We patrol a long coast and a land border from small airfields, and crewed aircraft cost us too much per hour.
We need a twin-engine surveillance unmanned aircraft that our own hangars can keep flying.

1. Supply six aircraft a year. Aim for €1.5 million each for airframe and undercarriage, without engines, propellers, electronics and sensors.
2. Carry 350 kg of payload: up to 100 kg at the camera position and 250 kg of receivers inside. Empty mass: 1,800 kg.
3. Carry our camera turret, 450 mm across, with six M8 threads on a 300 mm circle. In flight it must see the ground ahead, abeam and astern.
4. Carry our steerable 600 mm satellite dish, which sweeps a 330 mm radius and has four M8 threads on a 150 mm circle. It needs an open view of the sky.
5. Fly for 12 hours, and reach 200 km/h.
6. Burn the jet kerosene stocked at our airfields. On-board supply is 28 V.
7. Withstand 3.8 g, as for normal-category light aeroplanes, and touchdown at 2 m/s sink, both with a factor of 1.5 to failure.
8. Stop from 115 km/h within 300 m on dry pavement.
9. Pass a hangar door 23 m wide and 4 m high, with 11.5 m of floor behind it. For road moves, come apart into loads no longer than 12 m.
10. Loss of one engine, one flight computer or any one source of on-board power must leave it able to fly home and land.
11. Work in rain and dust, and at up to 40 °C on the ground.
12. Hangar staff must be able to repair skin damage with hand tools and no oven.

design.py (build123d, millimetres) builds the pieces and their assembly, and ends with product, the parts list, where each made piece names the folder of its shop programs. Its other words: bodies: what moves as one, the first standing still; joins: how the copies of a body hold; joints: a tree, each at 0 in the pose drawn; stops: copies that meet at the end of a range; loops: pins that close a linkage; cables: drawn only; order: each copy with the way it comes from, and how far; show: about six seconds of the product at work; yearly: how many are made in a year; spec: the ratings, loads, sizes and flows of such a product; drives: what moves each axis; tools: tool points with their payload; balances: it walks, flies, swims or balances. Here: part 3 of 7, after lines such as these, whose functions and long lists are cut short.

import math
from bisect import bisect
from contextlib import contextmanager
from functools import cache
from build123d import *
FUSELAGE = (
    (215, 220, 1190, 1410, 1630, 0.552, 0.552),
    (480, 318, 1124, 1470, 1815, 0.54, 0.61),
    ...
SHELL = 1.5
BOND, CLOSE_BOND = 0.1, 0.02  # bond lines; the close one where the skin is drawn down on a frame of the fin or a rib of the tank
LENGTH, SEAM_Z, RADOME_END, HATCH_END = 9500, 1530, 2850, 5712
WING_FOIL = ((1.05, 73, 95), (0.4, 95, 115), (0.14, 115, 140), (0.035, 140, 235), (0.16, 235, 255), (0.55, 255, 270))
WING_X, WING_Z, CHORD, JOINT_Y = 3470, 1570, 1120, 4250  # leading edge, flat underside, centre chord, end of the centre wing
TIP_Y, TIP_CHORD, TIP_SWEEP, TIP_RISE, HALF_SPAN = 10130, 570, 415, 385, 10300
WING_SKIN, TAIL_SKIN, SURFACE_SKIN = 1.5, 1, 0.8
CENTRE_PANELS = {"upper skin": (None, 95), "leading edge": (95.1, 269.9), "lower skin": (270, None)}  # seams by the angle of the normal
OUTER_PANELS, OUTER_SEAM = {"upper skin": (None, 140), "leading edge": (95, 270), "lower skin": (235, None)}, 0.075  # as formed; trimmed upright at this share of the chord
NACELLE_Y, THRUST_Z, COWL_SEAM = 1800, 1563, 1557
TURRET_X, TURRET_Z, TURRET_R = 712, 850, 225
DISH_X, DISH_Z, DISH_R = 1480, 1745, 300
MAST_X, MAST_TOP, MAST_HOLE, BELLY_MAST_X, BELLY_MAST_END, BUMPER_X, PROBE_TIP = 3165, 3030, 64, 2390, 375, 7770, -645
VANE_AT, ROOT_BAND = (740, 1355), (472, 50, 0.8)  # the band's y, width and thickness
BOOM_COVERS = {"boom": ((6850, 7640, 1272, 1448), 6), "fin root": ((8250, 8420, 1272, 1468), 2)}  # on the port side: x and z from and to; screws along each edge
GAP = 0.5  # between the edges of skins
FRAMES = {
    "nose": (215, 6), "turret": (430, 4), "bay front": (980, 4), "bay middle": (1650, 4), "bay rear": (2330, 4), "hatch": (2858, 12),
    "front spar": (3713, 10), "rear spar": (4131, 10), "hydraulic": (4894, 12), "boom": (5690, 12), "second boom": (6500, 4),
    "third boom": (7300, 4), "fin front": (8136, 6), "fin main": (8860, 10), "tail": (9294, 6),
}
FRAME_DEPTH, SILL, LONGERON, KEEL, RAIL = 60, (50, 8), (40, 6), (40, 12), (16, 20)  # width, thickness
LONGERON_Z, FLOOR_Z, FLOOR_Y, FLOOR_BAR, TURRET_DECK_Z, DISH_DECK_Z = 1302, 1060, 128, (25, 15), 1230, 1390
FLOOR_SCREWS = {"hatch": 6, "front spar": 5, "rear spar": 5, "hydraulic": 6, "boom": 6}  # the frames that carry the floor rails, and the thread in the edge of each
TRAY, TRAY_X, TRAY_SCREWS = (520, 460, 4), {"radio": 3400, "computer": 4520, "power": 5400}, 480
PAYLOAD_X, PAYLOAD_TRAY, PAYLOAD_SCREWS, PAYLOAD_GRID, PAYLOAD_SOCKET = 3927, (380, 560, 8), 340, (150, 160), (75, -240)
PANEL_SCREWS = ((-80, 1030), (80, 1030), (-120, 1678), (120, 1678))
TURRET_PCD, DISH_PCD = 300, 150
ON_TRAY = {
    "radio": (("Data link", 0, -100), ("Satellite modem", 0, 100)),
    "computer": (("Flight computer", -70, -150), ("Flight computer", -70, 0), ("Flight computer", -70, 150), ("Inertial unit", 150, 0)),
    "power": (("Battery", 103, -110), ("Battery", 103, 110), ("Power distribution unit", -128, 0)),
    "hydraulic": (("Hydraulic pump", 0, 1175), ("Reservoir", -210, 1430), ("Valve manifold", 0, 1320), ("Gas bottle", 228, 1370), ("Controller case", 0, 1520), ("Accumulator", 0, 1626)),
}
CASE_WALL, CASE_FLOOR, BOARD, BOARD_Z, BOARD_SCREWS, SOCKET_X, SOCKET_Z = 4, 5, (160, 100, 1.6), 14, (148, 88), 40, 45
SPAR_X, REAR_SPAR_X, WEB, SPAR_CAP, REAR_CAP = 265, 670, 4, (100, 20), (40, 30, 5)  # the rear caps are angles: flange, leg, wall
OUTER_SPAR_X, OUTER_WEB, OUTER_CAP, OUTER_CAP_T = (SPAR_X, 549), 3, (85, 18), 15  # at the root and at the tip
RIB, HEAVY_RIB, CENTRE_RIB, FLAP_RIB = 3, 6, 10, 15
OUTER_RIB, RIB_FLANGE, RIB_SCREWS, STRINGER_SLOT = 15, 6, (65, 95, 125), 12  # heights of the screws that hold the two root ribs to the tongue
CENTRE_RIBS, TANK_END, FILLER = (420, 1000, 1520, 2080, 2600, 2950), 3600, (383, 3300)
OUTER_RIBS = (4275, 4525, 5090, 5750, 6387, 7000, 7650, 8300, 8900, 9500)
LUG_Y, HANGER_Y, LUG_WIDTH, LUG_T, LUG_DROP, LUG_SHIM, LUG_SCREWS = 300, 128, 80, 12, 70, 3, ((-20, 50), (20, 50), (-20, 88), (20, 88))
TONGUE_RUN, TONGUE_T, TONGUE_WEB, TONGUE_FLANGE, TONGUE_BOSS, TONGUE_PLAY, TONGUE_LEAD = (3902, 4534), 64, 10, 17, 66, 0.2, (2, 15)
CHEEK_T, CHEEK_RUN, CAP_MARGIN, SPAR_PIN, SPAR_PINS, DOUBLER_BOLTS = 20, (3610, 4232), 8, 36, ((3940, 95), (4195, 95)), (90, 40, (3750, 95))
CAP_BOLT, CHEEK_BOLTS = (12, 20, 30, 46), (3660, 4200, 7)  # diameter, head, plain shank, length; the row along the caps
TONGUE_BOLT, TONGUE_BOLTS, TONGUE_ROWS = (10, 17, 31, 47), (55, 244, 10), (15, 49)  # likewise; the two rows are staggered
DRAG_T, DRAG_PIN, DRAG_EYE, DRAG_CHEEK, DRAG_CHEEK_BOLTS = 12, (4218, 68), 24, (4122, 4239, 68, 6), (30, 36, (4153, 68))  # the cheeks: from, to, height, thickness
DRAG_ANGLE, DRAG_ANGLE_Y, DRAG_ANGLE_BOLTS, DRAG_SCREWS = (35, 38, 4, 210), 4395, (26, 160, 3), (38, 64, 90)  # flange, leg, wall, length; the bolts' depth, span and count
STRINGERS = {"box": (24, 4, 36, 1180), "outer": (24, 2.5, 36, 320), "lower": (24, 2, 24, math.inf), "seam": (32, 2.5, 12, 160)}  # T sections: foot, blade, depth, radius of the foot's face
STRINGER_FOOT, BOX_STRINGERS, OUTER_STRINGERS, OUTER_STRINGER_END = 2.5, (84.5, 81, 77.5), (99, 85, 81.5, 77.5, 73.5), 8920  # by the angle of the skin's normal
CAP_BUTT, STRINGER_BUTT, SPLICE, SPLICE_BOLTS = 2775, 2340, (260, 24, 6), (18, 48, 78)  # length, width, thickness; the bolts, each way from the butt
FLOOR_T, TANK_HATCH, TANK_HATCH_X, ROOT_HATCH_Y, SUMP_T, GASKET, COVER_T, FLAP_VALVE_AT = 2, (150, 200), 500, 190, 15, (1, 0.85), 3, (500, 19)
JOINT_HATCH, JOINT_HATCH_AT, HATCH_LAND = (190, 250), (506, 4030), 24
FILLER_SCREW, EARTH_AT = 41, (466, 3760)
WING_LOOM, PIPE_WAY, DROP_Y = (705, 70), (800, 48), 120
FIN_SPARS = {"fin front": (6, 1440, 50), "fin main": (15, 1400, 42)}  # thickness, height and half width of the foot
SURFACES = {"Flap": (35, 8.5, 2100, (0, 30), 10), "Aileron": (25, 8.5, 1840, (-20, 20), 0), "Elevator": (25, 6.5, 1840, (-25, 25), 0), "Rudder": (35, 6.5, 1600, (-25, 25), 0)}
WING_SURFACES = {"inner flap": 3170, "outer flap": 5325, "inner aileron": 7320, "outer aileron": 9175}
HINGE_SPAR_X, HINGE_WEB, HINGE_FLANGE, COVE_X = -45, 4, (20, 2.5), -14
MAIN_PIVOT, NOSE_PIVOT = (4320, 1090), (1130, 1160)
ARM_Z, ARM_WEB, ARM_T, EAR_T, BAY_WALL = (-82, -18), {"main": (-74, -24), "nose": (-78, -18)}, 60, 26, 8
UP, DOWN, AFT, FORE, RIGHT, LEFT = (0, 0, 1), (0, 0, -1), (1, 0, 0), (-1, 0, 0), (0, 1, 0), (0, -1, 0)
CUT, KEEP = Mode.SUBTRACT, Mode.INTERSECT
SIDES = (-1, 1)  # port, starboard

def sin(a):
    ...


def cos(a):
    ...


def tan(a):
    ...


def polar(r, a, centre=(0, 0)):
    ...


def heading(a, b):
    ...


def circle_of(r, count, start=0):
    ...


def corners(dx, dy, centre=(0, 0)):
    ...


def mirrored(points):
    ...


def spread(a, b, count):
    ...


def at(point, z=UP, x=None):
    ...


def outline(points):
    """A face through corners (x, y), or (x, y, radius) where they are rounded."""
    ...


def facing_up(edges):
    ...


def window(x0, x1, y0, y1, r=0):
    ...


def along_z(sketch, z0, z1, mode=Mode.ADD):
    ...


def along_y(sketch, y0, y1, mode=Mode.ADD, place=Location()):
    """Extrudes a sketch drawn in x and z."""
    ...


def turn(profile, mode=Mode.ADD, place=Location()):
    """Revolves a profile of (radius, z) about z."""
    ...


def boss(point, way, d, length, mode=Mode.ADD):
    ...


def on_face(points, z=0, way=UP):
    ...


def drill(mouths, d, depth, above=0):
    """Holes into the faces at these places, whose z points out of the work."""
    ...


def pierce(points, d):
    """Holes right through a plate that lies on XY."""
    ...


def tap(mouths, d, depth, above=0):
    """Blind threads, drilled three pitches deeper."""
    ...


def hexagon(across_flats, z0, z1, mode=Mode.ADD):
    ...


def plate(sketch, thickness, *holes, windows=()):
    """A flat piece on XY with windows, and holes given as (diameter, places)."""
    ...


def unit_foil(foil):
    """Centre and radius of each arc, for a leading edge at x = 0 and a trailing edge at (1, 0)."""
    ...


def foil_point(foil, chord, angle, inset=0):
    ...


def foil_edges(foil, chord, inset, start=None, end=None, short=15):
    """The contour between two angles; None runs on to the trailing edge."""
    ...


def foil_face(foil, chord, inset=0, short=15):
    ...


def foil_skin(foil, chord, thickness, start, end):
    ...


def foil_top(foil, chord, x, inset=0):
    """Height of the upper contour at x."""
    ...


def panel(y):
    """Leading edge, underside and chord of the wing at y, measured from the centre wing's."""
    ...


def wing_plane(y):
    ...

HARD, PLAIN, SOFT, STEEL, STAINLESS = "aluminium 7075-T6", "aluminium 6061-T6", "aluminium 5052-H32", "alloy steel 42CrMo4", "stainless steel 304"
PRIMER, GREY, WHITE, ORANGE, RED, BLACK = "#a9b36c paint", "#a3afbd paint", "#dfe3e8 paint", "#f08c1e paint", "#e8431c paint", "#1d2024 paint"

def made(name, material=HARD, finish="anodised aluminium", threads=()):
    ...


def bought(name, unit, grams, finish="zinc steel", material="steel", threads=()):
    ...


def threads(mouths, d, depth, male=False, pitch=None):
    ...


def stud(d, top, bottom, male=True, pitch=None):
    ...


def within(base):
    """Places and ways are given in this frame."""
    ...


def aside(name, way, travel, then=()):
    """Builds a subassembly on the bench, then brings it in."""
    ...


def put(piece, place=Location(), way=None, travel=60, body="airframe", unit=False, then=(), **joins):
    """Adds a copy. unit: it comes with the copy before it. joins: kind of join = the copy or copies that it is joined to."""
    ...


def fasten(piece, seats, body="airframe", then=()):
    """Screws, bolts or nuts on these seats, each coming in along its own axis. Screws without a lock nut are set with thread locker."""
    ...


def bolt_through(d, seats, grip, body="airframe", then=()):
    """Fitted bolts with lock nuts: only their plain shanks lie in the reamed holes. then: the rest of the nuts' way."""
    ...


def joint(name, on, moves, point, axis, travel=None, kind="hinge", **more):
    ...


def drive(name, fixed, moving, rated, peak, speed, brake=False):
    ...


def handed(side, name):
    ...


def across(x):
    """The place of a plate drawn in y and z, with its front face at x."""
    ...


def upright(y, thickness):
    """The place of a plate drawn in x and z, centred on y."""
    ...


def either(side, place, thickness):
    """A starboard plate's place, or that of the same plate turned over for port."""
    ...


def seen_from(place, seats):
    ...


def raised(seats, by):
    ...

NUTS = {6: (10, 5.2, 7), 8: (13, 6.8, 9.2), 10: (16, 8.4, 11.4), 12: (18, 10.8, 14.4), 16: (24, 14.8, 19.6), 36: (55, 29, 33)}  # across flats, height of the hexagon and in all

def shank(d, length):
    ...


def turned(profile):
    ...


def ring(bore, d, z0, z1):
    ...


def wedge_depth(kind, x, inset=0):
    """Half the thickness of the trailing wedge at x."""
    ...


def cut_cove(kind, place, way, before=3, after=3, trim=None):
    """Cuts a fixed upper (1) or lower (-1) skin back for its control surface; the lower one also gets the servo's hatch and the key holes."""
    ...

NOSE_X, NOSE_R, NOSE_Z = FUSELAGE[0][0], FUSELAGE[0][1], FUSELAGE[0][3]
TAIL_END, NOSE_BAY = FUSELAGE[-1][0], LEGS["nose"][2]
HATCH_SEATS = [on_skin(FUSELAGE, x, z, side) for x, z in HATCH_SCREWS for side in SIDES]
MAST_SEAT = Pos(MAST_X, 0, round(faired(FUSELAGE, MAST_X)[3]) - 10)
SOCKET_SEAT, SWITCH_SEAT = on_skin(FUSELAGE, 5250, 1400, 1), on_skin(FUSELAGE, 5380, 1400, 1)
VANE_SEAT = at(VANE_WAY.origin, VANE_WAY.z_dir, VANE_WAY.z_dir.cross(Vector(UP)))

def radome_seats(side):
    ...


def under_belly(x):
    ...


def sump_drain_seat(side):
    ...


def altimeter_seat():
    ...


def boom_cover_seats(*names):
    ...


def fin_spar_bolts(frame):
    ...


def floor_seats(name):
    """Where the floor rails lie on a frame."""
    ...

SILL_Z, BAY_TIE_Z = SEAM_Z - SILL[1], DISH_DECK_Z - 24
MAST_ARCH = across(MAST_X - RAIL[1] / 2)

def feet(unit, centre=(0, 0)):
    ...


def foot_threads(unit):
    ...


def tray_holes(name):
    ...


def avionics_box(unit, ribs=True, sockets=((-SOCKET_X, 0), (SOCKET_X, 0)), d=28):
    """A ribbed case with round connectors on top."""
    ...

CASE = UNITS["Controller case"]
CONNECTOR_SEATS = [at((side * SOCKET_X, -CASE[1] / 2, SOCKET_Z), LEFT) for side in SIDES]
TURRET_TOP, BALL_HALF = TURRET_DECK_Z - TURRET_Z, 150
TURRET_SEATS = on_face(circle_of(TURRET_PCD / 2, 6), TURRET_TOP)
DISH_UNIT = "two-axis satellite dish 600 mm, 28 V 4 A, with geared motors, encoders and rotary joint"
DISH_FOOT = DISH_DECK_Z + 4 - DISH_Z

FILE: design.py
DISH_SEATS = on_face(circle_of(DISH_PCD / 2, 4, 45), DISH_FOOT, DOWN)


@bought("Dish pedestal", DISH_UNIT, 5000, "#59616b paint", "aluminium", threads(DISH_SEATS, 8, 14))
def make_dish_pedestal():
    with BuildPart() as base:
        turn([(0, DISH_FOOT), (100, DISH_FOOT), (100, DISH_FOOT + 28), (35, DISH_FOOT + 28), (35, DISH_FOOT + 16), (45, DISH_FOOT + 16), (45, DISH_FOOT + 6), (0, DISH_FOOT + 6)])
        drill(DISH_SEATS, 8, 14)
    return base.part


@bought("Dish yoke", DISH_UNIT, 8000, "#59616b paint", "aluminium")
def make_dish_yoke():
    with BuildPart() as yoke:
        turn([(0, DISH_FOOT + 6.05), (44.9, DISH_FOOT + 6.05), (44.9, DISH_FOOT + 15.9), (34.95, DISH_FOOT + 15.9), (34.95, DISH_FOOT + 30), (60, DISH_FOOT + 30), (50, -170), (0, -170)])
        along_y(outline([(-32, -180), (32, -180), (32, 32, 31), (-32, 32, 31)]), -60, 60)
        along_y(window(-40, 40, -50, 40), -30.1, 30.1, CUT)
        boss((0, -60, 0), RIGHT, 24, 120, CUT)
    return yoke.part


@bought("Dish", DISH_UNIT, 6000, WHITE, "aluminium")
def make_dish():
    with BuildPart() as dish:
        bowl = [Edge.make_spline([Vector(r, lift + r * r / 1100) for r in spread(12, DISH_R, 5)]) for lift in (48, 54)]
        feed = [bowl[1] @ 0, (12, 190), (40, 205), (40, 210), (0, 210), (0, 48), bowl[0] @ 0]
        section = facing_up([*bowl, Edge.make_line(bowl[0] @ 1, bowl[1] @ 1), *(Edge.make_line(a, b) for a, b in zip(feed, feed[1:]))])
        revolve(at((0, 0, 0), FORE) * (Plane.XZ * section), axis=Axis.X)
        along_y(outline([(-52, -28), (28, -28, 27), (28, 28, 27), (-52, 28)]), -30, 30)
        boss((0, -58, 0), RIGHT, 23.9, 116)
    return dish.part


def fit_controller():
    with aside("gear controller", UP, 40):
        put("Controller case")
        put("Controller board", Pos(0, 0, BOARD_Z), UP, 70)
        fasten("Screw M3x8", on_face(corners(*BOARD_SCREWS), BOARD_Z + BOARD[2]))
        for seat in CONNECTOR_SEATS:
            put("Controller connector", seat, LEFT, 20)
            put("Connector nut", seat * at((0, 0, -CASE_WALL), DOWN), RIGHT, 12)
        put("Controller lid", Pos(0, 0, CASE[2]), UP, 20)
        fasten("Screw M5x16", on_face(feet("Controller case"), CASE[2] + 4))


def fit_tray(name, piece, place):
    with aside(piece.lower(), Plane(place).z_dir, 30, [(0, 0, 900)]), within(place):
        put(piece)
        for unit, x, y in ON_TRAY[name]:
            with within(Pos(x, y, TRAY[2])):
                fit_controller() if unit == "Controller case" else put(unit, way=UP, travel=40)
        fasten("Screw M5x16", on_face(tray_holes(name), 0, DOWN))

def build_fuselage():
    frame_up = lambda name, way, **joins: put(f"{name.capitalize()} frame", across(FRAMES[name][0]), way, 450, **joins)
    names = list(FRAMES)
    keel = put("Keel", upright(0, KEEL[1]))
    frames = {name: frame_up(name, UP, glue=keel) for name in names[4:]}
    for side in SIDES:
        put("Floor rail", Pos(0, side * FLOOR_Y, FLOOR_Z), UP, 200, then=[(0, side * 130, 0), (-3500, 0, 0)], glue=[frames[name] for name in FLOOR_SCREWS])
    for name, d in FLOOR_SCREWS.items():
        fasten(f"Screw M{d}x35", raised(floor_seats(name), FLOOR_BAR[1]))
    walls = [put("Nose bay wall", upright(side * (NOSE_BAY + BAY_WALL / 2), BAY_WALL), FORE, glue=frames["bay rear"]) for side in SIDES]
    frames["bay middle"], frames["bay front"] = frame_up("bay middle", UP, glue=walls), frame_up("bay front", FORE, glue=walls)
    sills = [put("Sill", either(side, Pos(0, 0, SILL_Z), SILL[1]), (0, side, 0), 300, glue=[frames[name] for name in names[2:10]]) for side in SIDES]
    longerons = [put("Longeron", either(side, Pos(0, 0, LONGERON_Z), LONGERON[1]), (0, side, 0), 300, glue=[frames[name] for name in names[7:14]]) for side in SIDES]
    spine = put("Spine", upright(0, KEEL[1]), UP, 100, glue=[frames[name] for name in names[9:12]])
    frames["turret"], frames["nose"] = frame_up("turret", DOWN, glue=sills), frame_up("nose", FORE, glue=sills)
    cleats = [put("Deck cleat", at((x, 0, TURRET_DECK_Z), DOWN, (0, way, 0)), (way, 0, 0), glue=frames[name]) for name, x, way in (("turret", sum(FRAMES["turret"]), 1), ("bay front", FRAMES["bay front"][0], -1))]
    put("Turret deck", Pos(0, 0, TURRET_DECK_Z), UP, 400, glue=cleats)
    with aside("dish deck", UP, 300):
        put("Dish deck", Pos(0, 0, DISH_DECK_Z), glue=walls)
        with within(Pos(DISH_X, 0, DISH_Z)):
            base, yoke, dish = put("Dish pedestal", way=UP), put("Dish yoke", body="dish yoke", unit=True), put("Dish", body="dish", unit=True)
            fasten("Screw M8x16", raised(DISH_SEATS, 4))
            joint("dish azimuth", "airframe", "dish yoke", (0, 0, DISH_FOOT + 20), UP)
            joint("dish elevation", "dish yoke", "dish", (0, 0, 0), RIGHT, [0, 90])
            drive("dish azimuth", base, yoke, 15, 30, 30)
            drive("dish elevation", yoke, dish, 15, 30, 30)
    fit_leg("nose", "nose", Pos(NOSE_PIVOT[0], 0, NOSE_PIVOT[1]), -1, walls)
    spars = []
    for name, (thickness, _, _) in FIN_SPARS.items():
        with within(across(FRAMES[name][0] - thickness)):
            spars.append(put(f"{name.capitalize()} spar", way=RIGHT, travel=300))
            bolt_through(10, on_face(fin_spar_bolts(name), 0, DOWN), thickness + FRAMES[name][1])
    lands = [*(frames[name] for name in names[1:-1]), keel, spine]
    shell_up = lambda side, **way: put(handed(side, "fuselage shell"), glue=[*lands, sills[side > 0], longerons[side > 0], walls[side > 0]], **way)
    with aside("port shell", LEFT, 600):
        shells = [shell_up(-1)]
        for seat in boom_cover_seats(*BOOM_COVERS):
            put("Clinch nut", seat * at((0, 0, -SHELL - BOND), DOWN), -Plane(seat).z_dir, 10, then=[(0, 400, 0)], press=shells[0])
    shells.append(shell_up(1, way=RIGHT, travel=600))
    put("Tail cone", at((TAIL_END, 0, FUSELAGE[-1][3]), AFT), AFT, glue=frames["tail"])
    put("Nose cap", at((NOSE_X, 0, NOSE_Z), FORE), FORE, glue=frames["nose"])
    put("Air data probe", at((0, 0, NOSE_Z), FORE), FORE, 260)
    fasten("Lock nut M16", [at((sum(FRAMES["nose"]), 0, NOSE_Z), AFT)], then=[(0, 0, 500)])
    for piece, seat in (("Master switch", SWITCH_SEAT), ("Ground socket", SOCKET_SEAT), ("Flow vane", VANE_SEAT)):
        put(piece, seat, Plane(seat).z_dir, 30)
        fasten("Lock nut M16", [seat * at((0, 0, -SHELL - 0.15), DOWN)], then=[(0, -100, 0), (0, 0, 600)])
    for seat in map(sump_drain_seat, SIDES):
        put("Belly drain", seat, Plane(seat).z_dir, 40)
        fasten("Lock nut M12", [seat * at((0, 0, -SHELL - 0.25), DOWN)], then=[(0, 0, 600)])
    put("Altimeter aerial", altimeter_seat(), Plane(altimeter_seat()).z_dir, 30)
    fasten("Lock nut M16", [altimeter_seat() * at((0, 0, -SHELL - 0.05), DOWN)], then=[(0, 0, 600)])
    for piece, x in (("Belly aerial", BELLY_MAST_X), ("Tail bumper", BUMPER_X)):
        put(piece, under_belly(x), Plane(under_belly(x)).z_dir, 25)
    for side in SIDES:
        put(handed(side, "radome rail"), Pos(0, 0, SEAM_Z), UP, glue=sills[side > 0])
        put(handed(side, "cheek radome"), way=(0, side, 0), glue=shells[side > 0])
    panel_place = across(sum(FRAMES["hydraulic"]))
    fit_tray("hydraulic", "Hydraulic panel", panel_place)
    fasten("Screw M8x16", [panel_place * seat for seat in on_face(PANEL_SCREWS, TRAY[2])], then=[(200, 0, 0), (0, 0, 900)])
    for name, x in TRAY_X.items():
        fit_tray(name, f"{name.capitalize()} tray", Pos(x, 0, FLOOR_Z + FLOOR_BAR[1]))
        fasten("Screw M6x16", on_face(corners(TRAY_SCREWS, 2 * FLOOR_Y, (x, 0)), FLOOR_Z + FLOOR_BAR[1] + TRAY[2]))
    with within(Pos(PAYLOAD_X, 0, FLOOR_Z + FLOOR_BAR[1])):
        with aside("payload tray", UP, 900):
            put("Payload tray")
            put("Payload connector", Pos(*PAYLOAD_SOCKET, PAYLOAD_TRAY[2]), UP, 20)
            put("Connector nut", at((*PAYLOAD_SOCKET, 0), DOWN), DOWN, 12)
        fasten("Screw M6x20", on_face(corners(PAYLOAD_SCREWS, 2 * FLOOR_Y), PAYLOAD_TRAY[2]))
    with within(Pos(TURRET_X, 0, TURRET_Z)):
        base, yoke, ball = put("Turret base", way=DOWN, travel=300), put("Turret yoke", body="turret yoke", unit=True), put("Turret ball", body="turret ball", unit=True)
        put("Turret window", body="turret ball", unit=True)
        fasten("Screw M8x20", raised(TURRET_SEATS, 8))
        joint("turret pan", "airframe", "turret yoke", (0, 0, TURRET_TOP - 60), UP)
        joint("turret tilt", "turret yoke", "turret ball", (0, 0, 0), RIGHT, [-110, 20])
        drive("turret pan", base, yoke, 10, 25, 60)
        drive("turret tilt", yoke, ball, 10, 25, 60)
    return spars


def close_fuselage():
    put("Mast arch", MAST_ARCH, UP, glue=["Sill-1", "Sill-2"])
    put("Dorsal hatch", way=UP, travel=450)
    fasten("Button screw M5x12", HATCH_SEATS)
    for name in BOOM_COVERS:
        put(f"{name.capitalize()} cover", way=LEFT)
        fasten("Button screw M5x12", raised(boom_cover_seats(name), BOND + SHELL))
    put("Mast aerial", MAST_SEAT, UP, 50)
    put("Radome", way=UP, travel=600)
    fasten("Radome screw", radome_seats(-1) + radome_seats(1))


# ======== Wing, drawn from the leading edge and the underside of its centre section
INSIDE = WING_SKIN + BOND
CAP_X, REAR_CAP_X = SPAR_X + WEB, REAR_SPAR_X + WEB
CHEEK_X = CAP_X + CHEEK_T + TONGUE_T + TONGUE_PLAY
TONGUE_X, PAD_XS = CHEEK_X - TONGUE_T - TONGUE_PLAY / 2, (CAP_X - CAP_MARGIN, CHEEK_X + CHEEK_T + CAP_MARGIN)
CAP_TOP = min(foil_top(WING_FOIL, CHORD, x, INSIDE) for x in PAD_XS)
FLOOR_XS = (CAP_X + SPAR_CAP[0] + BOND, REAR_SPAR_X - REAR_CAP[0] - BOND)
LUG_XS = (SPAR_X - LUG_T, REAR_CAP_X)  # on the dry side of both webs
LUG_YS = [side * y for side in SIDES for y in (LUG_Y, NACELLE_Y - HANGER_Y, NACELLE_Y + HANGER_Y)]
LUG_HOLES = [(lug + y, z) for lug in LUG_YS for y, z in LUG_SCREWS]
FUSE_BOX_AT, FUSE_BOX_WAY = (3930, 69), 3690
LOOM_DROPS = [(750, side * y) for side in SIDES for y in (DROP_Y, NACELLE_Y)]
TANK_HATCHES = [Pos(TANK_HATCH_X, side * y, 0) for side in SIDES for y in (NACELLE_Y, ROOT_HATCH_Y)]
OUTER_SPAN = TIP_Y - JOINT_Y
DIHEDRAL = heading((0, 0), (OUTER_SPAN, TIP_RISE))


def on_wing(x, y):
    """A place on the upper skin of the centre wing, with z along its outward normal."""
    top = lambda u: foil_top(WING_FOIL, CHORD, u)
    return at((x, y, top(x)), (top(x - 0.5) - top(x + 0.5), 0, 1), RIGHT) * Rot(0, 0, 90)


FILLER_SEATS, FILLER_SCREWS = [on_wing(FILLER[0], side * FILLER[1]) for side in SIDES], on_face([(0, side * FILLER_SCREW) for side in SIDES], 2)
EARTH_SEATS = {1: [on_wing(EARTH_AT[0], side * EARTH_AT[1]) for side in SIDES], -1: on_face([(EARTH_AT[0], side * EARTH_AT[1]) for side in SIDES], 0, DOWN)}
JOINT_HATCHES = [Pos(JOINT_HATCH_AT[0], side * JOINT_HATCH_AT[1], 0) for side in SIDES]
JOINT_HATCH_SCREWS = [(side * (JOINT_HATCH[0] + HATCH_LAND) / 2, y) for side in SIDES for y in spread(15 - JOINT_HATCH[1] / 2, JOINT_HATCH[1] / 2 - 15, 3)]


def joint_hatch(more):
    """The opening through which the bolts of an outer wing are reached."""
    x, y = (size / 2 + more for size in JOINT_HATCH)
    return window(-x, x, -y, y, 15 + more)


@made("Joint hatch frame")
def make_joint_hatch_frame():
    return plate(joint_hatch(HATCH_LAND), 6, (5, JOINT_HATCH_SCREWS), windows=[joint_hatch(0)])


@made("Joint hatch cover", finish=GREY)
def make_joint_hatch_cover():
    return plate(joint_hatch(HATCH_LAND), WING_SKIN, (5.5, JOINT_HATCH_SCREWS))


def kind_of(name):
    return name.split()[-1].capitalize()


def wing_hinge(name, side):
    y, (r, half) = WING_SURFACES[name], SURFACES[kind_of(name)][:2]
    edge = lambda v: Vector(panel(v)[0] + panel(v)[2], v, panel(v)[1])
    along = (edge(side * y + 1) - edge(side * y)).normalized()
    normal = Vector(AFT).cross(along)
    return at(edge(side * y), normal, along.cross(normal)) * Rot(0, half, 0) * Pos(-r / sin(half), 0, 0)


def hinge_spar_front(name, y):
    """How far aft a rib at y reaches: to the flanges of the hinge spar."""
    kind, place = kind_of(name), wing_hinge(name, 1)
    x = HINGE_SPAR_X - HINGE_FLANGE[0]
    points = [(place * Pos(x, 0, way * wedge_depth(kind, x))).position for way in SIDES]
    along = Plane(place).y_dir
    return [(p.X - GAP, p.Z) for p in (p + along * ((y - p.Y) / along.Y) for p in points)]


def ahead_of_hinge_spar(name, y, x0):
    low, high = hinge_spar_front(name, y)
    low, high = polar(-30, heading(low, high), low), polar(200, heading(low, high), high)
    return outline([(x0, low[1]), low, high, (x0, high[1])])


def stringer_section(kind):
    foot, blade, depth, radius = STRINGERS[kind]
    half = [(u, round(-u * u / (2 * radius), 2)) for u in (foot / 6, foot / 2)] + [(foot / 2, -STRINGER_FOOT), (blade / 2, -STRINGER_FOOT), (blade / 2, -depth)]
    return half + [(-u, z) for u, z in reversed(half)]


def section_bar(section, length):
    with BuildPart() as bar:
        along_y(outline(section), -length / 2, length / 2)
    return bar.part


def under_skin(angle, y=0):
    """The point of the wing's inner section at y whose normal has this angle."""
    nose, rise, chord = panel(y)
    return Vector(nose, rise) + foil_point(WING_FOIL, chord, angle, INSIDE - BOND / 2)


def stringer_notch(kind, point, angle, tight=False):
    """A rib's notch for a stringer. In the tanks the blade is bonded to its front edge and air passes behind it; the ribs that close a tank fit on both sides."""
    foot, blade, depth, _ = STRINGERS[kind]
    wide = foot / 2 + 1.5
    half = [(foot / 2 + BOND, 20), (foot / 2 + BOND, -STRINGER_FOOT - BOND), (blade / 2 + BOND, -STRINGER_FOOT - BOND), (blade / 2 + BOND, -depth - BOND)]
    behind = half if tight else [(wide, 20), (wide, -depth - BOND, 3)]
    shape = outline(behind + [(-u, z) for u, z in reversed(half)]) if kind == "box" else window(-wide, wide, -depth - GAP, 20, 3)
    return Pos(point) * Rot(0, 0, angle - 90) * shape


def stringer_seat(kind, point, angle, thin=False):
    """A rib's seat for a stringer's foot, with a slot for its blade. A thin rib is bonded to the blade's front as well."""
    foot, blade, depth, _ = STRINGERS[kind]
    half = lambda slot, *r: [(foot / 2 + 1.5, 20), (foot / 2 + 1.5, -STRINGER_FOOT - BOND), (slot, -STRINGER_FOOT - BOND), (slot, -depth - 1, *r)]
    behind = half(STRINGER_SLOT / 2, 4)
    front = half(blade / 2 + 1.8 * BOND) if thin else behind
    return Pos(point) * Rot(0, 0, angle - 90) * outline(behind + [(-u, *rest) for u, *rest in reversed(front)])


def lay_along(piece, angle, a, b, way, **joins):
    """From a to b, under skin whose normal has this angle; it comes in from outside (1) or inside (-1)."""
    a, b = sorted((a, b), key=lambda point: point.Y)
    normal = Vector(sin(angle), 0, -cos(angle)).cross(b - a).normalized()
    return put(piece, at((a + b) / 2, normal, (b - a).cross(normal)), normal * way, **joins)


def lay_stringer(piece, angle, y0, y1, way=1, **joins):
    """Along the line of the skin between two stations."""
    return lay_along(piece, angle, *(Vector(under_skin(angle, y).X, y, under_skin(angle, y).Y) for y in (y0, y1)), way, **joins)


def seam_angle(arc, way):
    x, _, r, _, _ = unit_foil(WING_FOIL)[arc]
    return way * math.degrees(math.acos((OUTER_SEAM - x) / r)) % 360


CENTRE_SEAMS, OUTER_SEAMS = (CENTRE_PANELS["lower skin"][0], CENTRE_PANELS["upper skin"][1]), (seam_angle(-1, -1), seam_angle(1, 1))
CENTRE_STRAP = JOINT_Y - CENTRE_RIB - 1
# Sections come 6 m long: they run unbroken across the root, and are spliced further out, caps and stringers in different bays
STRINGER_MIDDLE, STRINGER_END = 2 * (STRINGER_BUTT - BOND), CENTRE_STRAP - STRINGER_BUTT
REAR_CAP_MIDDLE, REAR_CAP_END = 2 * (CAP_BUTT - BOND), JOINT_Y - CAP_BUTT
SPLICE_HOLES = mirrored([(y, 0) for y in SPLICE_BOLTS])
SEAM_RUN, OUTER_STRINGER_RUN = (JOINT_Y + 12, TIP_Y - 12), (JOINT_Y + 8, OUTER_STRINGER_END)


@made("Splice plate", finish=PRIMER)
def make_splice_plate():
    """A pair is bonded over each butt, and three fitted bolts on each side of it bear a cap's 72 kN in double shear. The pointed ends take up load gradually."""
    (long, wide, thick), taper = SPLICE, SPLICE_BOLTS[-1] + 8
    half = [(taper, -wide / 2), (long / 2, -3), (long / 2, 3), (taper, wide / 2)]
    return plate(outline(half + [(-x, -y) for x, y in half]), thick, (8, SPLICE_HOLES))


def splice_place(y, way=0):
    """The front face of a stringer's blade (0), or of the leg of the upper (1) or lower (-1) rear cap, at a butt."""
    if way == 0:
        return at((-STRINGERS["box"][1] / 2, y, SPLICE[1] / 2 + 3 - STRINGERS["box"][2]), FORE, RIGHT)
    x, z = rear_cap_section(way)[-2]
    return at((x, y, z + way * (SPLICE[1] / 2 + BOND)), FORE, RIGHT)


def splice_seats(length, way=0, gap=0, ends=SIDES):
    return [splice_place(end * (length / 2 + gap - y), way) for end in ends for y in SPLICE_BOLTS]


def spliced_bar(section, length, seats):
    with BuildPart() as bar:
        add(section_bar(section, length))
        drill(seats, 8, REAR_CAP[2])
    return bar.part


@made("Box stringer", finish=PRIMER)
def make_box_stringer():
    """Three leave 48 mm of the upper skin free between them, which then bears the limit load without buckling."""
    return spliced_bar(stringer_section("box"), STRINGER_MIDDLE, splice_seats(STRINGER_MIDDLE, gap=BOND))


STRINGER_VENTS = [at((STRINGERS["box"][1] / 2, side * (FILLER[1] + 50 - STRINGER_BUTT - STRINGER_END / 2), -9), AFT) for side in SIDES]


@made("Box stringer end", finish=PRIMER)
def make_box_stringer_end():
    """Holes in the blade let the air behind it out to the filler. The end pieces are drilled at both ends, and so fit either wing."""
    return spliced_bar(stringer_section("box"), STRINGER_END, splice_seats(STRINGER_END) + STRINGER_VENTS)


@made("Centre seam strap", PLAIN, PRIMER)
def make_centre_seam_strap():
    """Lies behind a seam of the leading edge, bonded to both sheets."""
    return section_bar(stringer_section("seam"), CENTRE_STRAP - BOND)


@made("Outer seam strap", PLAIN, PRIMER)
def make_outer_seam_strap():
    return section_bar(stringer_section("seam"), SEAM_RUN[1] - SEAM_RUN[0])


@made("Outer stringer", finish=PRIMER)
def make_outer_stringer():
    """Five leave 55 mm of the box's upper skin free between them: it buckles at 190 MPa, and bears 116 at the limit load."""
    return section_bar(stringer_section("outer"), OUTER_STRINGER_RUN[1] - OUTER_STRINGER_RUN[0])


@made("Lower stringer", finish=PRIMER)
def make_lower_stringer():
    """Three keep the flat lower skin from buckling under the wing's weight, which puts 7 MPa on it at rest and 21 in a landing."""
    return section_bar(stringer_section("lower"), OUTER_STRINGER_RUN[1] - OUTER_STRINGER_RUN[0])


@made("Centre lower skin", finish=GREY)
def make_centre_lower_skin():
    with BuildPart() as skin:
        along_y(foil_skin(WING_FOIL, CHORD, WING_SKIN, *CENTRE_PANELS["lower skin"]), -JOINT_Y, JOINT_Y)
        for side in SIDES:
            cut_cove("Flap", wing_hinge("inner flap", side), -1, *(3, 50)[::side])
        with Locations(*[(x + LUG_T / 2, y) for x in LUG_XS for y in LUG_YS]):
            Box(LUG_T + 2 * GAP, LUG_WIDTH + 2 * GAP, 6, mode=CUT)
        pierce(LOOM_DROPS, 56)
        drill(EARTH_SEATS[-1], 10.5, WING_SKIN)
        for place in JOINT_HATCHES:
            along_z(place * joint_hatch(0), -1, 3, CUT)
            drill([place * seat for seat in on_face(JOINT_HATCH_SCREWS, WING_SKIN)], 5.5, WING_SKIN)
        for place in TANK_HATCHES:
            along_z(place * tank_hatch(0), -1, 3, CUT)
    return skin.part


@made("Tank floor", finish=PRIMER)
def make_tank_floor():
    """Bonded on the lower skin between the caps, so that the twist of a landing doesn't buckle it."""
    half = TANK_END - CENTRE_RIB / 2 - BOND
    return plate(window(*FLOOR_XS, -half, half), FLOOR_T, windows=[place * tank_hatch(0) for place in TANK_HATCHES])


def centre_upper_blank():
    with BuildPart() as skin:
        along_y(foil_skin(WING_FOIL, CHORD, WING_SKIN, *CENTRE_PANELS["upper skin"]), -JOINT_Y, JOINT_Y)
        for side in SIDES:
            cut_cove("Flap", wing_hinge("inner flap", side), 1, *(3, 50)[::side])
        drill(FILLER_SEATS, 60, 5, 5)
    return skin.part


@made("Centre upper skin", finish=GREY)
def make_centre_upper_skin():
    with BuildPart() as skin:
        add(centre_upper_blank())
        drill([seat * screw for seat in FILLER_SEATS for screw in FILLER_SCREWS], 6.6, 7)
        drill(EARTH_SEATS[1], 10.5, 5, 5)
    return skin.part


@made("Centre leading edge", finish=GREY)
def make_centre_leading_edge():
    with BuildPart() as skin:
        along_y(foil_skin(WING_FOIL, CHORD, WING_SKIN, *CENTRE_PANELS["leading edge"]), -JOINT_Y, JOINT_Y)
    return skin.part


def root_band_edges(inset):
    return foil_edges(WING_FOIL, CHORD, inset - ROOT_BAND[2] - BOND, *CENTRE_PANELS["leading edge"])


@made("Root band", SOFT, WHITE)
def make_root_band():
    """Wraps the leading edge where it leaves the fuselage."""
    outer, inner = root_band_edges(0), root_band_edges(ROOT_BAND[2])
    with BuildPart() as band:
        along_y(facing_up([*outer, Edge.make_line(outer[-1] @ 1, inner[-1] @ 1), *inner[::-1], Edge.make_line(inner[0] @ 0, outer[0] @ 0)]), -ROOT_BAND[1] / 2, ROOT_BAND[1] / 2)
    return band.part


@bought("Fuel filler", "vented flush fuel filler cap, lightning-safe, with bolted neck, 60 mm", 150, RED, "aluminium")
def make_fuel_filler():
    with BuildPart() as filler:
        turn([(0, -2), (52, -2), (52, 0.6), (48, 2), (0, 2)])
        radius = WING_FOIL[0][0] * CHORD
        turn(ring(0, 2 * radius + BOND, -60, 60), CUT, at((0, 0, -radius), RIGHT, DOWN))
        turn(ring(0, 59.8, -18, 1))
        along_z(window(-20, 20, -5, 5, 3), -3, 2, CUT)
        drill(FILLER_SCREWS, 6.6, 5)
    return filler.part


@bought("Earth socket", "aircraft earthing receptacle for a 6.35 mm plug, M10, with strap terminal", 11, "stainless steel", "stainless steel", stud(10, 0, -18))
def make_earth_socket():
    """Takes the refueller's earth lead, and the strap that bonds its skin to the spar. Like the fillers' screws it is seated on bared metal and sealed over."""
    return turned([(0, -24), (3, -24), (3, -18), (5, -18), (5, 0), (9, 0), (8, 1.5), (3.2, 1.5), (3.2, -15), (0, -15)])


TANK_SCREWS = [*corners(TANK_HATCH[0] + HATCH_LAND, TANK_HATCH[1] - 30), *corners(TANK_HATCH[0] + HATCH_LAND, 56), *corners(70, TANK_HATCH[1] + HATCH_LAND)]
COVER_PORTS, COVER_Z = [(-35, 60), (35, 60), (0, -60)], -SUMP_T - GASKET[1] - COVER_T


def tank_hatch(more):
    """The opening into a bay of the tank that has bolts or valves in it."""
    x, y = (size / 2 + more for size in TANK_HATCH)
    return window(-x, x, -y, y, 25 + more)


@made("Tank hatch frame")
def make_tank_hatch_frame():
    """Bonded under the skin, with blind threads; its depth is the tank's sump."""
    with BuildPart() as land:
        add(plate(tank_hatch(HATCH_LAND), SUMP_T, windows=[tank_hatch(0)]))
        tap(on_face(TANK_SCREWS, 0, DOWN), 5, 10)
    return land.part


@made("Tank gasket", "rubber NBR", "black rubber")
def make_tank_gasket():
    return plate(tank_hatch(HATCH_LAND), GASKET[0], (5.5, TANK_SCREWS), windows=[tank_hatch(0)])


@made("Tank cover")
def make_tank_cover():
    return plate(tank_hatch(HATCH_LAND), COVER_T, (5.5, TANK_SCREWS), (16.5, COVER_PORTS))


@bought("Fuel outlet", "fuel tank bulkhead union with sealing washer", 70, "stainless steel", "stainless steel", stud(16, 0, -26))
def make_fuel_outlet():
    return turned([(4, -40), (6, -40), (6, -26), (8, -26), (8, 0), (15, 0), (15, 6), (4, 6)])


@bought("Fuel drain", "push-to-open sump drain with sealing washer", 50, "stainless steel", "stainless steel", stud(16, 0, -26))
def make_fuel_drain():
    return turned([(0, -32), (3, -32), (3, -26), (8, -26), (8, 0), (14, 0), (13, 1.5), (0, 1.5)])


@bought("Belly drain", "flush push-to-open fuel drain valve M12 with hose tail", 40, "stainless steel", "stainless steel", stud(12, 0, -20))
def make_belly_drain():
    """A hose falls to it all the way from a tank's root sump, so that the water is drawn off from outside."""
    return turned([(0, -34), (4, -34), (4, -20), (6, -20), (6, 0), (11, 0), (10, 2), (3, 2), (3, 1), (0, 1)])


@bought("Fuel gauge", "capacitive fuel level probe 28 V 0.1 A with sealing washer", 160, "aluminium", "aluminium", stud(16, 0, -26))
def make_fuel_gauge():
    return turned([(0, -40), (6, -40), (6, -26), (8, -26), (8, 0), (15, 0), (15, 6), (9, 6), (9, 165), (0, 165)])


VALVE_PORT = (-34, 0, -20)


@bought("Fuel valve", "motorised bulkhead fuel shut-off valve 28 V 1 A with strainer and sealing washer", 380, "#c7a53c paint", "aluminium", stud(16, 26, 0))
def make_fuel_valve():
    with BuildPart() as valve:
        turn([(0, -60), (20, -60, 3), (20, 0), (8, 0), (8, 26), (0, 26)])
        boss(VALVE_PORT, AFT, 12, 20)
    return valve.part


@bought("Flap valve", "fuel baffle flap check valve, 20 mm, bonded in", 15, "aluminium", "aluminium")
def make_flap_valve():
    return turned([(8, -CENTRE_RIB), (9.95, -CENTRE_RIB), (9.95, 0), (13, 0), (13, 4), (0, 4), (0, 3), (8, 3)])


@made("Front spar web", finish=PRIMER)
def make_front_spar_web():
    """Its ends lie between the caps, and are bolted to the doublers."""
    start = CHEEK_RUN[0] - WEB
    half = [(start, INSIDE), (start, SOCKET_FLOOR, WEB), (JOINT_Y, SOCKET_FLOOR), (JOINT_Y, SOCKET_ROOF), (start, SOCKET_ROOF, WEB), (start, foil_top(WING_FOIL, CHORD, SPAR_X, INSIDE))]
    shape = outline(half + [(-y, *rest) for y, *rest in reversed(half)])
    return plate(shape, WEB, (12, LUG_HOLES), (SPAR_PIN, mirrored(SPAR_PINS)), (10, mirrored(corners(*DOUBLER_BOLTS))))


@made("Rear spar web", finish=PRIMER)
def make_rear_spar_web():
    splices = [(CAP_BUTT + y, splice_place(0, way).position.Z) for way in SIDES for y, _ in SPLICE_HOLES]
    holes = (12, LUG_HOLES + mirrored([DRAG_PIN])), (8, mirrored(corners(*DRAG_CHEEK_BOLTS) + splices)), (5.5, mirrored(feet("Wing fuse box", FUSE_BOX_AT))), (36, mirrored([(FUSE_BOX_WAY, FUSE_BOX_AT[1])]))
    return plate(window(-JOINT_Y, JOINT_Y, INSIDE, foil_top(WING_FOIL, CHORD, REAR_CAP_X, INSIDE)), WEB, *holes)


FUSE_BOX_SOCKETS = [(x, 0) for x in spread(-144, 144, 7)]


@bought("Wing fuse box", "solid-state power controller 28 V 20 A, two inputs and five fused outputs with bus couplers", 900, BLACK, "aluminium", foot_threads("Wing fuse box"))
def make_wing_fuse_box():
    return avionics_box("Wing fuse box", False, FUSE_BOX_SOCKETS, 20)


CAP_TAPER_Y, CAP_END_WIDTH = 1000, 70
CAP_PLACES = {-1: Pos(0, 0, INSIDE), 1: Pos(0, 0, CAP_TOP - SPAR_CAP[1])}


def cap_back(y):
    return CAP_X + SPAR_CAP[0] - (SPAR_CAP[0] - CAP_END_WIDTH) * max(abs(y) - CAP_TAPER_Y, 0) / (JOINT_Y - CAP_TAPER_Y)


def centre_cap_outline():
    """At each end it widens over the doubler and the cheek of the wing joint."""
    (start, end), (front, back) = CHEEK_RUN, PAD_XS
    half = [(cap_back(y), y) for y in (CAP_TAPER_Y, start)] + [(back, start + 35), (back, JOINT_Y), (CAP_X, JOINT_Y), (CAP_X, end), (front, end), (front, start + 35), (CAP_X, start)]
    return outline(half + [(x, -y) for x, y in reversed(half)])


def cap_seats(points, thickness, way):
    return on_face(points, thickness * (way > 0), (0, 0, way))


def centre_cap_seats(way, sides=SIDES, plates=(CAP_X, CHEEK_X)):
    return cap_seats([(x + CHEEK_T / 2, side * y) for side in sides for x in plates for y in spread(*CHEEK_BOLTS)], SPAR_CAP[1], way)


def bolted_cap(shape, thickness, seats, bolt=CAP_BOLT):
    """Fitted bolts in shear take a cap's 350 kN into the wing joint: fourteen of 85 kN in the centre wing, ten of 59 kN in the outer wing."""
    r, head = bolt[0] / 2, bolt[1] / 2
    with BuildPart() as cap:
        extrude(shape, amount=thickness, dir=UP)
        for seat in seats:
            turn([(0, -thickness), (r, -thickness), (r, r - head), (head, 0), (0, 0)], CUT, seat)
    return cap.part


def countersunk_bolt(d, head, plain, long):
    r = d / 2 - 0.015
    with BuildPart() as bolt:
        turn([*shank(d, long)[:-1], (d / 2, -plain - 2), (r - 1, -plain - 2), (r - 1, -plain), (r, -plain), (r, r - head / 2), (head / 2 - 0.3, -0.3), (0, -0.3)])
        hexagon(d / 2, -5, 0, CUT)
    return bolt.part


@bought("Cap bolt", "close-tolerance countersunk aircraft bolt M12, plain shank 30 mm, 1250 MPa", 42, material="alloy steel 12.9", threads=stud(CAP_BOLT[0], -CAP_BOLT[2] - 2, -CAP_BOLT[3]))
def make_cap_bolt():
    return countersunk_bolt(*CAP_BOLT)


@bought("Tongue bolt", "close-tolerance countersunk aircraft bolt M10, plain shank 31 mm, 1250 MPa", 30, material="alloy steel 12.9", threads=stud(TONGUE_BOLT[0], -TONGUE_BOLT[2] - 2, -TONGUE_BOLT[3]))
def make_tongue_bolt():
    return countersunk_bolt(*TONGUE_BOLT)


@made("Upper spar cap", finish=PRIMER)
def make_upper_spar_cap():
    return bolted_cap(centre_cap_outline(), SPAR_CAP[1], centre_cap_seats(1))


@bought("Cap bedding", "fuel-proof epoxy resin, liquid shim", 1350, "#8d9296 plastic", "epoxy resin")
def make_cap_bedding():
    """Fills the crown between the flat cap and the curved skin, and so seals the tanks there."""
    with BuildPart() as bed:
        along_y(foil_face(WING_FOIL, CHORD, INSIDE - BOND / 2) & window(CAP_X, CAP_X + SPAR_CAP[0] - 2, CAP_TOP, 250), -JOINT_Y, JOINT_Y)
        along_z(centre_cap_outline(), 0, 250, KEEP)
    return bed.part


@made("Lower spar cap", finish=PRIMER)
def make_lower_spar_cap():
    return bolted_cap(centre_cap_outline(), SPAR_CAP[1], centre_cap_seats(-1))


def rear_cap_section(way, more=0):
    """An angle on the wet side of the rear web, whose flange follows the upper (1) or lower (-1) skin; a landing shears its bonds by 6 MPa."""
    flange, leg, wall = (size + more for size in REAR_CAP)
    point = lambda ahead, depth: (REAR_SPAR_X - ahead, round((foil_top(WING_FOIL, CHORD, REAR_SPAR_X - ahead, INSIDE) if way > 0 else INSIDE) - way * depth, 2))
    face = [point(ahead, -100 * more) for ahead in spread(0, flange, 3 if way > 0 else 2)]
    return [*face, point(flange, wall), point(wall, wall), point(wall, leg), point(0, leg)]


@made("Rear spar cap", finish=PRIMER)
def make_rear_spar_cap():
    return spliced_bar(rear_cap_section(-1), REAR_CAP_MIDDLE, splice_seats(REAR_CAP_MIDDLE, -1, BOND))


@made("Rear spar cap end", finish=PRIMER)
def make_rear_spar_cap_end():
    return spliced_bar(rear_cap_section(-1), REAR_CAP_END, splice_seats(REAR_CAP_END, -1))


@made("Rear upper cap", finish=PRIMER)
def make_rear_upper_cap():
    return spliced_bar(rear_cap_section(1), REAR_CAP_MIDDLE, splice_seats(REAR_CAP_MIDDLE, 1, BOND))


@made("Rear upper cap end", finish=PRIMER)
def make_rear_upper_cap_end():
    return spliced_bar(rear_cap_section(1), REAR_CAP_END, splice_seats(REAR_CAP_END, 1))


@made("Wing lug")
def make_wing_lug():
    half = LUG_WIDTH / 2
    return plate(outline([(-half, -LUG_DROP - half, half - 1), (half, -LUG_DROP - half, half - 1), (half, 120, 15), (-half, 120, 15)]), LUG_T, (12, LUG_SCREWS), (16, [(0, -LUG_DROP)]))


@bought("Lug shim", "laminated peelable shim washer 16.2 x 40 x 3", 9, "aluminium", "aluminium")
def make_lug_shim():
    return turned(ring(16.2, 40, 0, LUG_SHIM))


def rib(y, thickness, keep, holes=(), notches=(), slope=0, bond=BOND):
    """The part of the wing's inner section at y that lies within keep. slope: that of the skin over its square edge."""
    nose, rise, chord = panel(y)
    with BuildPart() as web:
        extrude(Pos(nose, rise) * foil_face(WING_FOIL, chord, WING_SKIN + bond + slope * thickness / 2, 45), amount=thickness)
        along_z(keep, 0, thickness, KEEP)
        for notch in notches:
            along_z(notch, 0, thickness, CUT)
        for x, z, d in holes:
            pierce([(x, z)], d)
    return web.part


# The box between the spars is two tanks of 210 l. Its seams are sealed, and the bolts that enter it are set wet in the same sealant
def tank_rib(front, holes, cap=cap_back(0), more=()):
    notches = [window(0, cap + BOND, z0, z1) for z0, z1 in ((-5, INSIDE + SPAR_CAP[1] + BOND), (CAP_TOP - SPAR_CAP[1] - BOND, 250))]
    return rib(0, CENTRE_RIB, window(front, REAR_SPAR_X, -5, 250), holes, [*notches, *(outline(rear_cap_section(way, BOND)) for way in SIDES), *more], bond=CLOSE_BOND)


def box_notches(tight=False):
    return [stringer_notch("box", under_skin(angle), angle, tight) for angle in BOX_STRINGERS]


FLOOR_NOTCH, AIR_NOTCH = window(0, CHORD, -5, INSIDE + FLOOR_T + BOND), window(350, 395, CAP_TOP - 12, 250, 5)
LIMBER_NOTCHES = [window(x, x + 24, -10, 16, 6) for x in (385, 590)]


@made("Centre nose rib")
def make_centre_nose_rib():
    return rib(0, HEAVY_RIB, window(-5, SPAR_X, -5, 250), [(180, 92, 110), (70, 84, 60)], [stringer_notch("seam", under_skin(angle), angle) for angle in CENTRE_SEAMS])

@made("Tank rib")
def make_tank_rib():
    """Fuel and water pass along the floor, air along the roof."""
    return tank_rib(CAP_X, [(335, 94, 90), (455, 75, 95), (570, 66, 70)], more=[FLOOR_NOTCH, AIR_NOTCH, *LIMBER_NOTCHES, *box_notches()])


@made("Collector rib")
def make_collector_rib():
    """Two, with flap valves that open toward the outlet, keep 17 l over it in a sideslip."""
    return tank_rib(CAP_X, [(330, 120, 60), (460, 112, 45), (*FLAP_VALVE_AT, 20)], more=[FLOOR_NOTCH, AIR_NOTCH, *box_notches()])


@made("Tank end rib")
def make_tank_end_rib():
    return tank_rib(CAP_X, [], cap_back(TANK_END - CENTRE_RIB / 2), box_notches(True))


@made("Tank divider")
def make_tank_divider():
    return tank_rib(CAP_X, [], more=[FLOOR_NOTCH, *box_notches(True)])


@made("Joint rib")
def make_joint_rib():
    return tank_rib(CHEEK_X + GAP, [(435, 90, 100), (575, 76, 85)], PAD_XS[1])


@made("Trailing rib")
def make_trailing_rib():
    return rib(0, CENTRE_RIB, window(REAR_CAP_X, CHORD, -5, 250), [(*WING_LOOM, 44), (*PIPE_WAY, 56), (890, 35, 36)])


@made("Flap bay rib")
def make_flap_bay_rib():
    return rib(0, FLAP_RIB, ahead_of_hinge_spar("inner flap", 0, REAR_CAP_X), [(*WING_LOOM, 44)])


def outboard(pair, y):
    return pair[0] + (pair[1] - pair[0]) * (y - JOINT_Y) / OUTER_SPAN


OUTER_CAP_X = tuple(x + OUTER_WEB + BOND / 2 for x in OUTER_SPAR_X)
OUTER_FLOOR = (INSIDE, TIP_RISE + INSIDE)
OUTER_ROOF = tuple(panel(y)[1] + foil_top(WING_FOIL, panel(y)[2], x - panel(y)[0], INSIDE - BOND / 2) for x, y in zip(OUTER_CAP_X, (JOINT_Y, TIP_Y)))
OUTER_RUN = (JOINT_Y + 2, TIP_Y - HEAVY_RIB - 1)


def outer_cap_place(way):
    """Of the starboard wing's upper (1) or lower (-1) cap."""
    heights = OUTER_ROOF if way > 0 else OUTER_FLOOR
    return at((0, JOINT_Y, heights[0]), (0, heights[0] - heights[1], OUTER_SPAN), AFT) * Pos(0, 0, -OUTER_CAP_T * (way > 0))


def outer_cap_outline(way):
    stretch = 1 / Plane(outer_cap_place(way)).z_dir.Z
    front, back = ([(outboard(OUTER_CAP_X, y) + k * outboard(OUTER_CAP, y), (y - JOINT_Y) * stretch) for y in OUTER_RUN] for k in (0, 1))
    return outline(back + front[::-1])


def outer_cap_seats(side, way):
    """The port caps and tongue lie turned over: those caps are countersunk from the other face, and their rows change places."""
    return cap_seats([(TONGUE_X + TONGUE_ROWS[::side][k % 2], y) for k, y in enumerate(spread(*TONGUE_BOLTS))], OUTER_CAP_T, side * way)


def outer_cap(side, way):
    return bolted_cap(outer_cap_outline(way), OUTER_CAP_T, outer_cap_seats(side, way), TONGUE_BOLT)


@made("Outer lower cap", finish=PRIMER)
def make_outer_lower_cap():
    return outer_cap(1, -1)


@made("Outer upper cap", finish=PRIMER)
def make_outer_upper_cap():
    return outer_cap(1, 1)


@made("Port outer lower cap", finish=PRIMER)
def make_port_outer_lower_cap():
    return outer_cap(-1, -1)


@made("Port outer upper cap", finish=PRIMER)
def make_port_outer_upper_cap():
    return outer_cap(-1, 1)


def outer_bedding(side):
    """Fills the crown between the flat cap and the curved skin, which is so bonded over the cap's whole width."""
    with BuildPart() as bed:
        sections = []
        for y in (OUTER_RUN[0] + 1, OUTER_RUN[1] - 1):
            (nose, rise, chord), front = panel(y), outboard(OUTER_CAP_X, y)
            crown = window(front + 3 - nose, front + outboard(OUTER_CAP, y) - nose, outboard(OUTER_ROOF, y) - rise, 250)
            sections.append(wing_plane(side * y) * (foil_face(WING_FOIL, chord, INSIDE - BOND / 2) & crown))
        loft(sections, ruled=True)
    return bed.part


@bought("Port cap bedding", "epoxy resin, liquid shim, for the port wing", 200, "#8d9296 plastic", "epoxy resin")
def make_port_cap_bedding():
    return outer_bedding(-1)


@bought("Starboard cap bedding", "epoxy resin, liquid shim, for the starboard wing", 200, "#8d9296 plastic", "epoxy resin")
def make_starboard_cap_bedding():
    return outer_bedding(1)


OUTER_WEB_PLACE = at((OUTER_SPAR_X[0], JOINT_Y, 0), (OUTER_SPAN, OUTER_SPAR_X[0] - OUTER_SPAR_X[1], 0), (OUTER_SPAR_X[1] - OUTER_SPAR_X[0], OUTER_SPAN, 0))


@made("Outer spar web", finish=PRIMER)
def make_outer_spar_web():
    stretch = math.hypot(1, (OUTER_SPAR_X[1] - OUTER_SPAR_X[0]) / OUTER_SPAN)
    low, high = ([((y - JOINT_Y) * stretch, outboard(heights, y)) for y in (OUTER_RUN[0], TIP_Y - HEAVY_RIB)] for heights in (OUTER_FLOOR, OUTER_ROOF))
    return plate(outline(low + [(y, z - GAP) for y, z in reversed(high)]), OUTER_WEB)


SOCKET_FLOOR, SOCKET_ROOF = INSIDE + SPAR_CAP[1] + BOND, CAP_TOP - SPAR_CAP[1] - BOND


def square_to_panel(y):
    return Pos(0, y, panel(y)[1]) * Rot(math.copysign(DIHEDRAL, y), 0, 0) * Pos(0, 0, -panel(y)[1]) * upright(0, OUTER_RIB)


def rib_end_seats(number, x, way, heights):
    """Screws in the front or rear edge of an outer rib."""
    return [at((x, panel(OUTER_RIBS[number - 1])[1] + z, OUTER_RIB / 2), way) for z in heights]


TONGUE_BACK = TONGUE_X + (TONGUE_T + TONGUE_WEB) / 2
TONGUE_SEATS = seen_from(across(TONGUE_X), raised([outer_cap_place(way) * seat for way in SIDES for seat in outer_cap_seats(1, way)], -OUTER_CAP_T))
CHEEK_SEATS = seen_from(across(CHEEK_X), raised([CAP_PLACES[way] * seat for way in SIDES for seat in centre_cap_seats(way, [1], [CHEEK_X])], -SPAR_CAP[1]))
CHEEK_THREAD = CAP_BOLT[3] + 3 - SPAR_CAP[1]


def tongue_screws(side):
    """Through the tongue's web into the two root ribs."""
    return raised([square_to_panel(side * OUTER_RIBS[k - 1]) * seat for k in (1, 2) for seat in rib_end_seats(k, TONGUE_BACK, FORE, RIB_SCREWS)], TONGUE_WEB)


def tongue_edge(way, inset=0):
    """The upper (1) or lower (-1) edge, from the nose outward: between the centre caps, then between the outer ones."""
    socket = (SOCKET_ROOF if way > 0 else SOCKET_FLOOR) - way * (GAP + inset)
    outer = lambda y: (y, outboard(OUTER_ROOF if way > 0 else OUTER_FLOOR, y) - way * (OUTER_CAP_T + BOND + inset))
    return [(TONGUE_RUN[0], socket), (JOINT_Y + 2, socket, 40), (*outer(JOINT_Y + 40), 40), outer(TONGUE_RUN[1])]


def tongue_blank():
    (low, *floor), (high, *roof) = tongue_edge(-1), tongue_edge(1)
    channel, deep = outline(tongue_edge(-1, TONGUE_FLANGE) + tongue_edge(1, TONGUE_FLANGE)[::-1]), (TONGUE_T - TONGUE_WEB) / 2
    with BuildPart() as tongue:
        along_z(outline([(low[0], low[1] + 6), (low[0] + 15, low[1]), *floor, *roof[::-1], (high[0] + 15, high[1]), (high[0], high[1] - 6)]), 0, TONGUE_T)
        for z in (0, TONGUE_T - deep):
            along_z(channel, z, z + deep, CUT)
        for y, z in SPAR_PINS:
            boss((y, z, 0), UP, TONGUE_BOSS, TONGUE_T)
        drill(on_face(SPAR_PINS, TONGUE_T), SPAR_PIN, TONGUE_T)
    return tongue.part


@made("Spar tongue", STEEL, "zinc steel")
def make_spar_tongue():
    """An I-beam that takes the outer wing's bending to two fitted bolts in double shear. Its flanges have reamed holes and no threads:
    their net stress is 490 MPa at the limit load and 740 at 1.5 times that, in steel that yields at 750 as sold."""
    (deep, angle), nose = TONGUE_LEAD, TONGUE_RUN[0]
    with BuildPart() as tongue:
        add(tongue_blank())
        for z, way in ((0, 1), (TONGUE_T, -1)):
            along_y(outline([(nose, z), (nose + deep / tan(angle), z), (nose, z + way * deep)]), 0, 200, CUT)
        drill(TONGUE_SEATS, TONGUE_BOLT[0], TONGUE_FLANGE + 1)
        drill(seen_from(across(TONGUE_X), tongue_screws(1)), 8.5, TONGUE_WEB)
    return tongue.part


def socket_plate(*holes):
    """One on each side of the tongue, between the centre caps and bolted to both."""
    with BuildPart() as cheek:
        add(plate(window(CHEEK_RUN[0] + 25, CHEEK_RUN[1], SOCKET_FLOOR, SOCKET_ROOF), CHEEK_T, (SPAR_PIN, SPAR_PINS), *holes))
        tap(CHEEK_SEATS, CAP_BOLT[0], CHEEK_THREAD)
    return cheek.part


@made("Joint cheek")
def make_joint_cheek():
    return socket_plate((60, [(y, SPAR_PINS[0][1]) for y, _ in corners(*DOUBLER_BOLTS)[::2]]))  # a socket reaches the doubler's nuts through these


@made("Joint doubler")
def make_joint_doubler():
    return socket_plate((10, corners(*DOUBLER_BOLTS)))


def anchor_nut(d, base):
    with BuildPart() as nut:
        turn(ring(0, base, 0, 2))
        hexagon(NUTS[d][0], 2, NUTS[d][2])
        pierce([(0, 0)], d)
    return nut.part


@bought("Anchor nut", "self-locking anchor nut M36 with bonded base", 440, threads=stud(SPAR_PIN, NUTS[SPAR_PIN][2], 0, False))
def make_anchor_nut():
    return anchor_nut(SPAR_PIN, 78)


@bought("Drag anchor nut", "self-locking anchor nut M12 with bonded base", 30, threads=stud(12, NUTS[12][2], 0, False))
def make_drag_anchor_nut():
    return anchor_nut(12, 38)


DRAG_X = REAR_CAP_X + BOND
DRAG_BACK = DRAG_X + DRAG_T
DRAG_END_HOLES = [(DRAG_X + DRAG_T / 2, panel(OUTER_RIBS[1])[1] + z) for z in DRAG_SCREWS]


def drag_edge(way, y):
    """Where the drag tongue's rear face meets the upper (1) or lower (-1) skin."""
    nose, rise, chord = panel(y)
    return y, rise + (foil_top(WING_FOIL, chord, DRAG_BACK - nose, INSIDE) if way > 0 else INSIDE)


def drag_angle_place(side, way):
    y, z = drag_edge(way, DRAG_ANGLE_Y)
    return at((DRAG_BACK, side * y, z), (0, side * (z - drag_edge(way, y + 1)[1]), 1), AFT)


def drag_angle_section(way):
    flange, leg, wall, _ = DRAG_ANGLE
    fall = tan(90 - WING_FOIL[0][1]) * (way > 0)
    return [(x, round(-way * depth - x * fall, 2)) for x, depth in ((0, 0), (flange, 0), (flange, wall), (wall, wall), (wall, leg), (0, leg))]


def drag_angle_seats(way):
    depth, span, count = DRAG_ANGLE_BOLTS
    return [at((DRAG_ANGLE[2], y, -way * depth), AFT) for y in spread(-span / 2, span / 2, count)]


def drag_angle(way):
    """Two spread the drag tongue's 27 kN into the skins, at 1.8 MPa on their bonds."""
    with BuildPart() as angle:
        add(section_bar(drag_angle_section(way), DRAG_ANGLE[3]))
        drill(drag_angle_seats(way), 8, DRAG_ANGLE[2])
    return angle.part


@made("Upper drag angle", finish=PRIMER)
def make_upper_drag_angle():
    return drag_angle(1)


@made("Lower drag angle", finish=PRIMER)
def make_lower_drag_angle():
    return drag_angle(-1)


def drag_screws(side):
    """Through the drag tongue into the first rib, and through the second rib into the tongue's end."""
    first, second = (square_to_panel(side * y) for y in OUTER_RIBS[:2])
    return [first * seat for seat in rib_end_seats(1, DRAG_BACK, AFT, DRAG_SCREWS)], [second * seat for seat in cap_seats(DRAG_END_HOLES, OUTER_RIB, -side)]


DRAG_RIB_SEATS, DRAG_END_SEATS = (seen_from(across(DRAG_X), raised(seats, by)) for seats, by in zip(drag_screws(1), (0, -OUTER_RIB)))
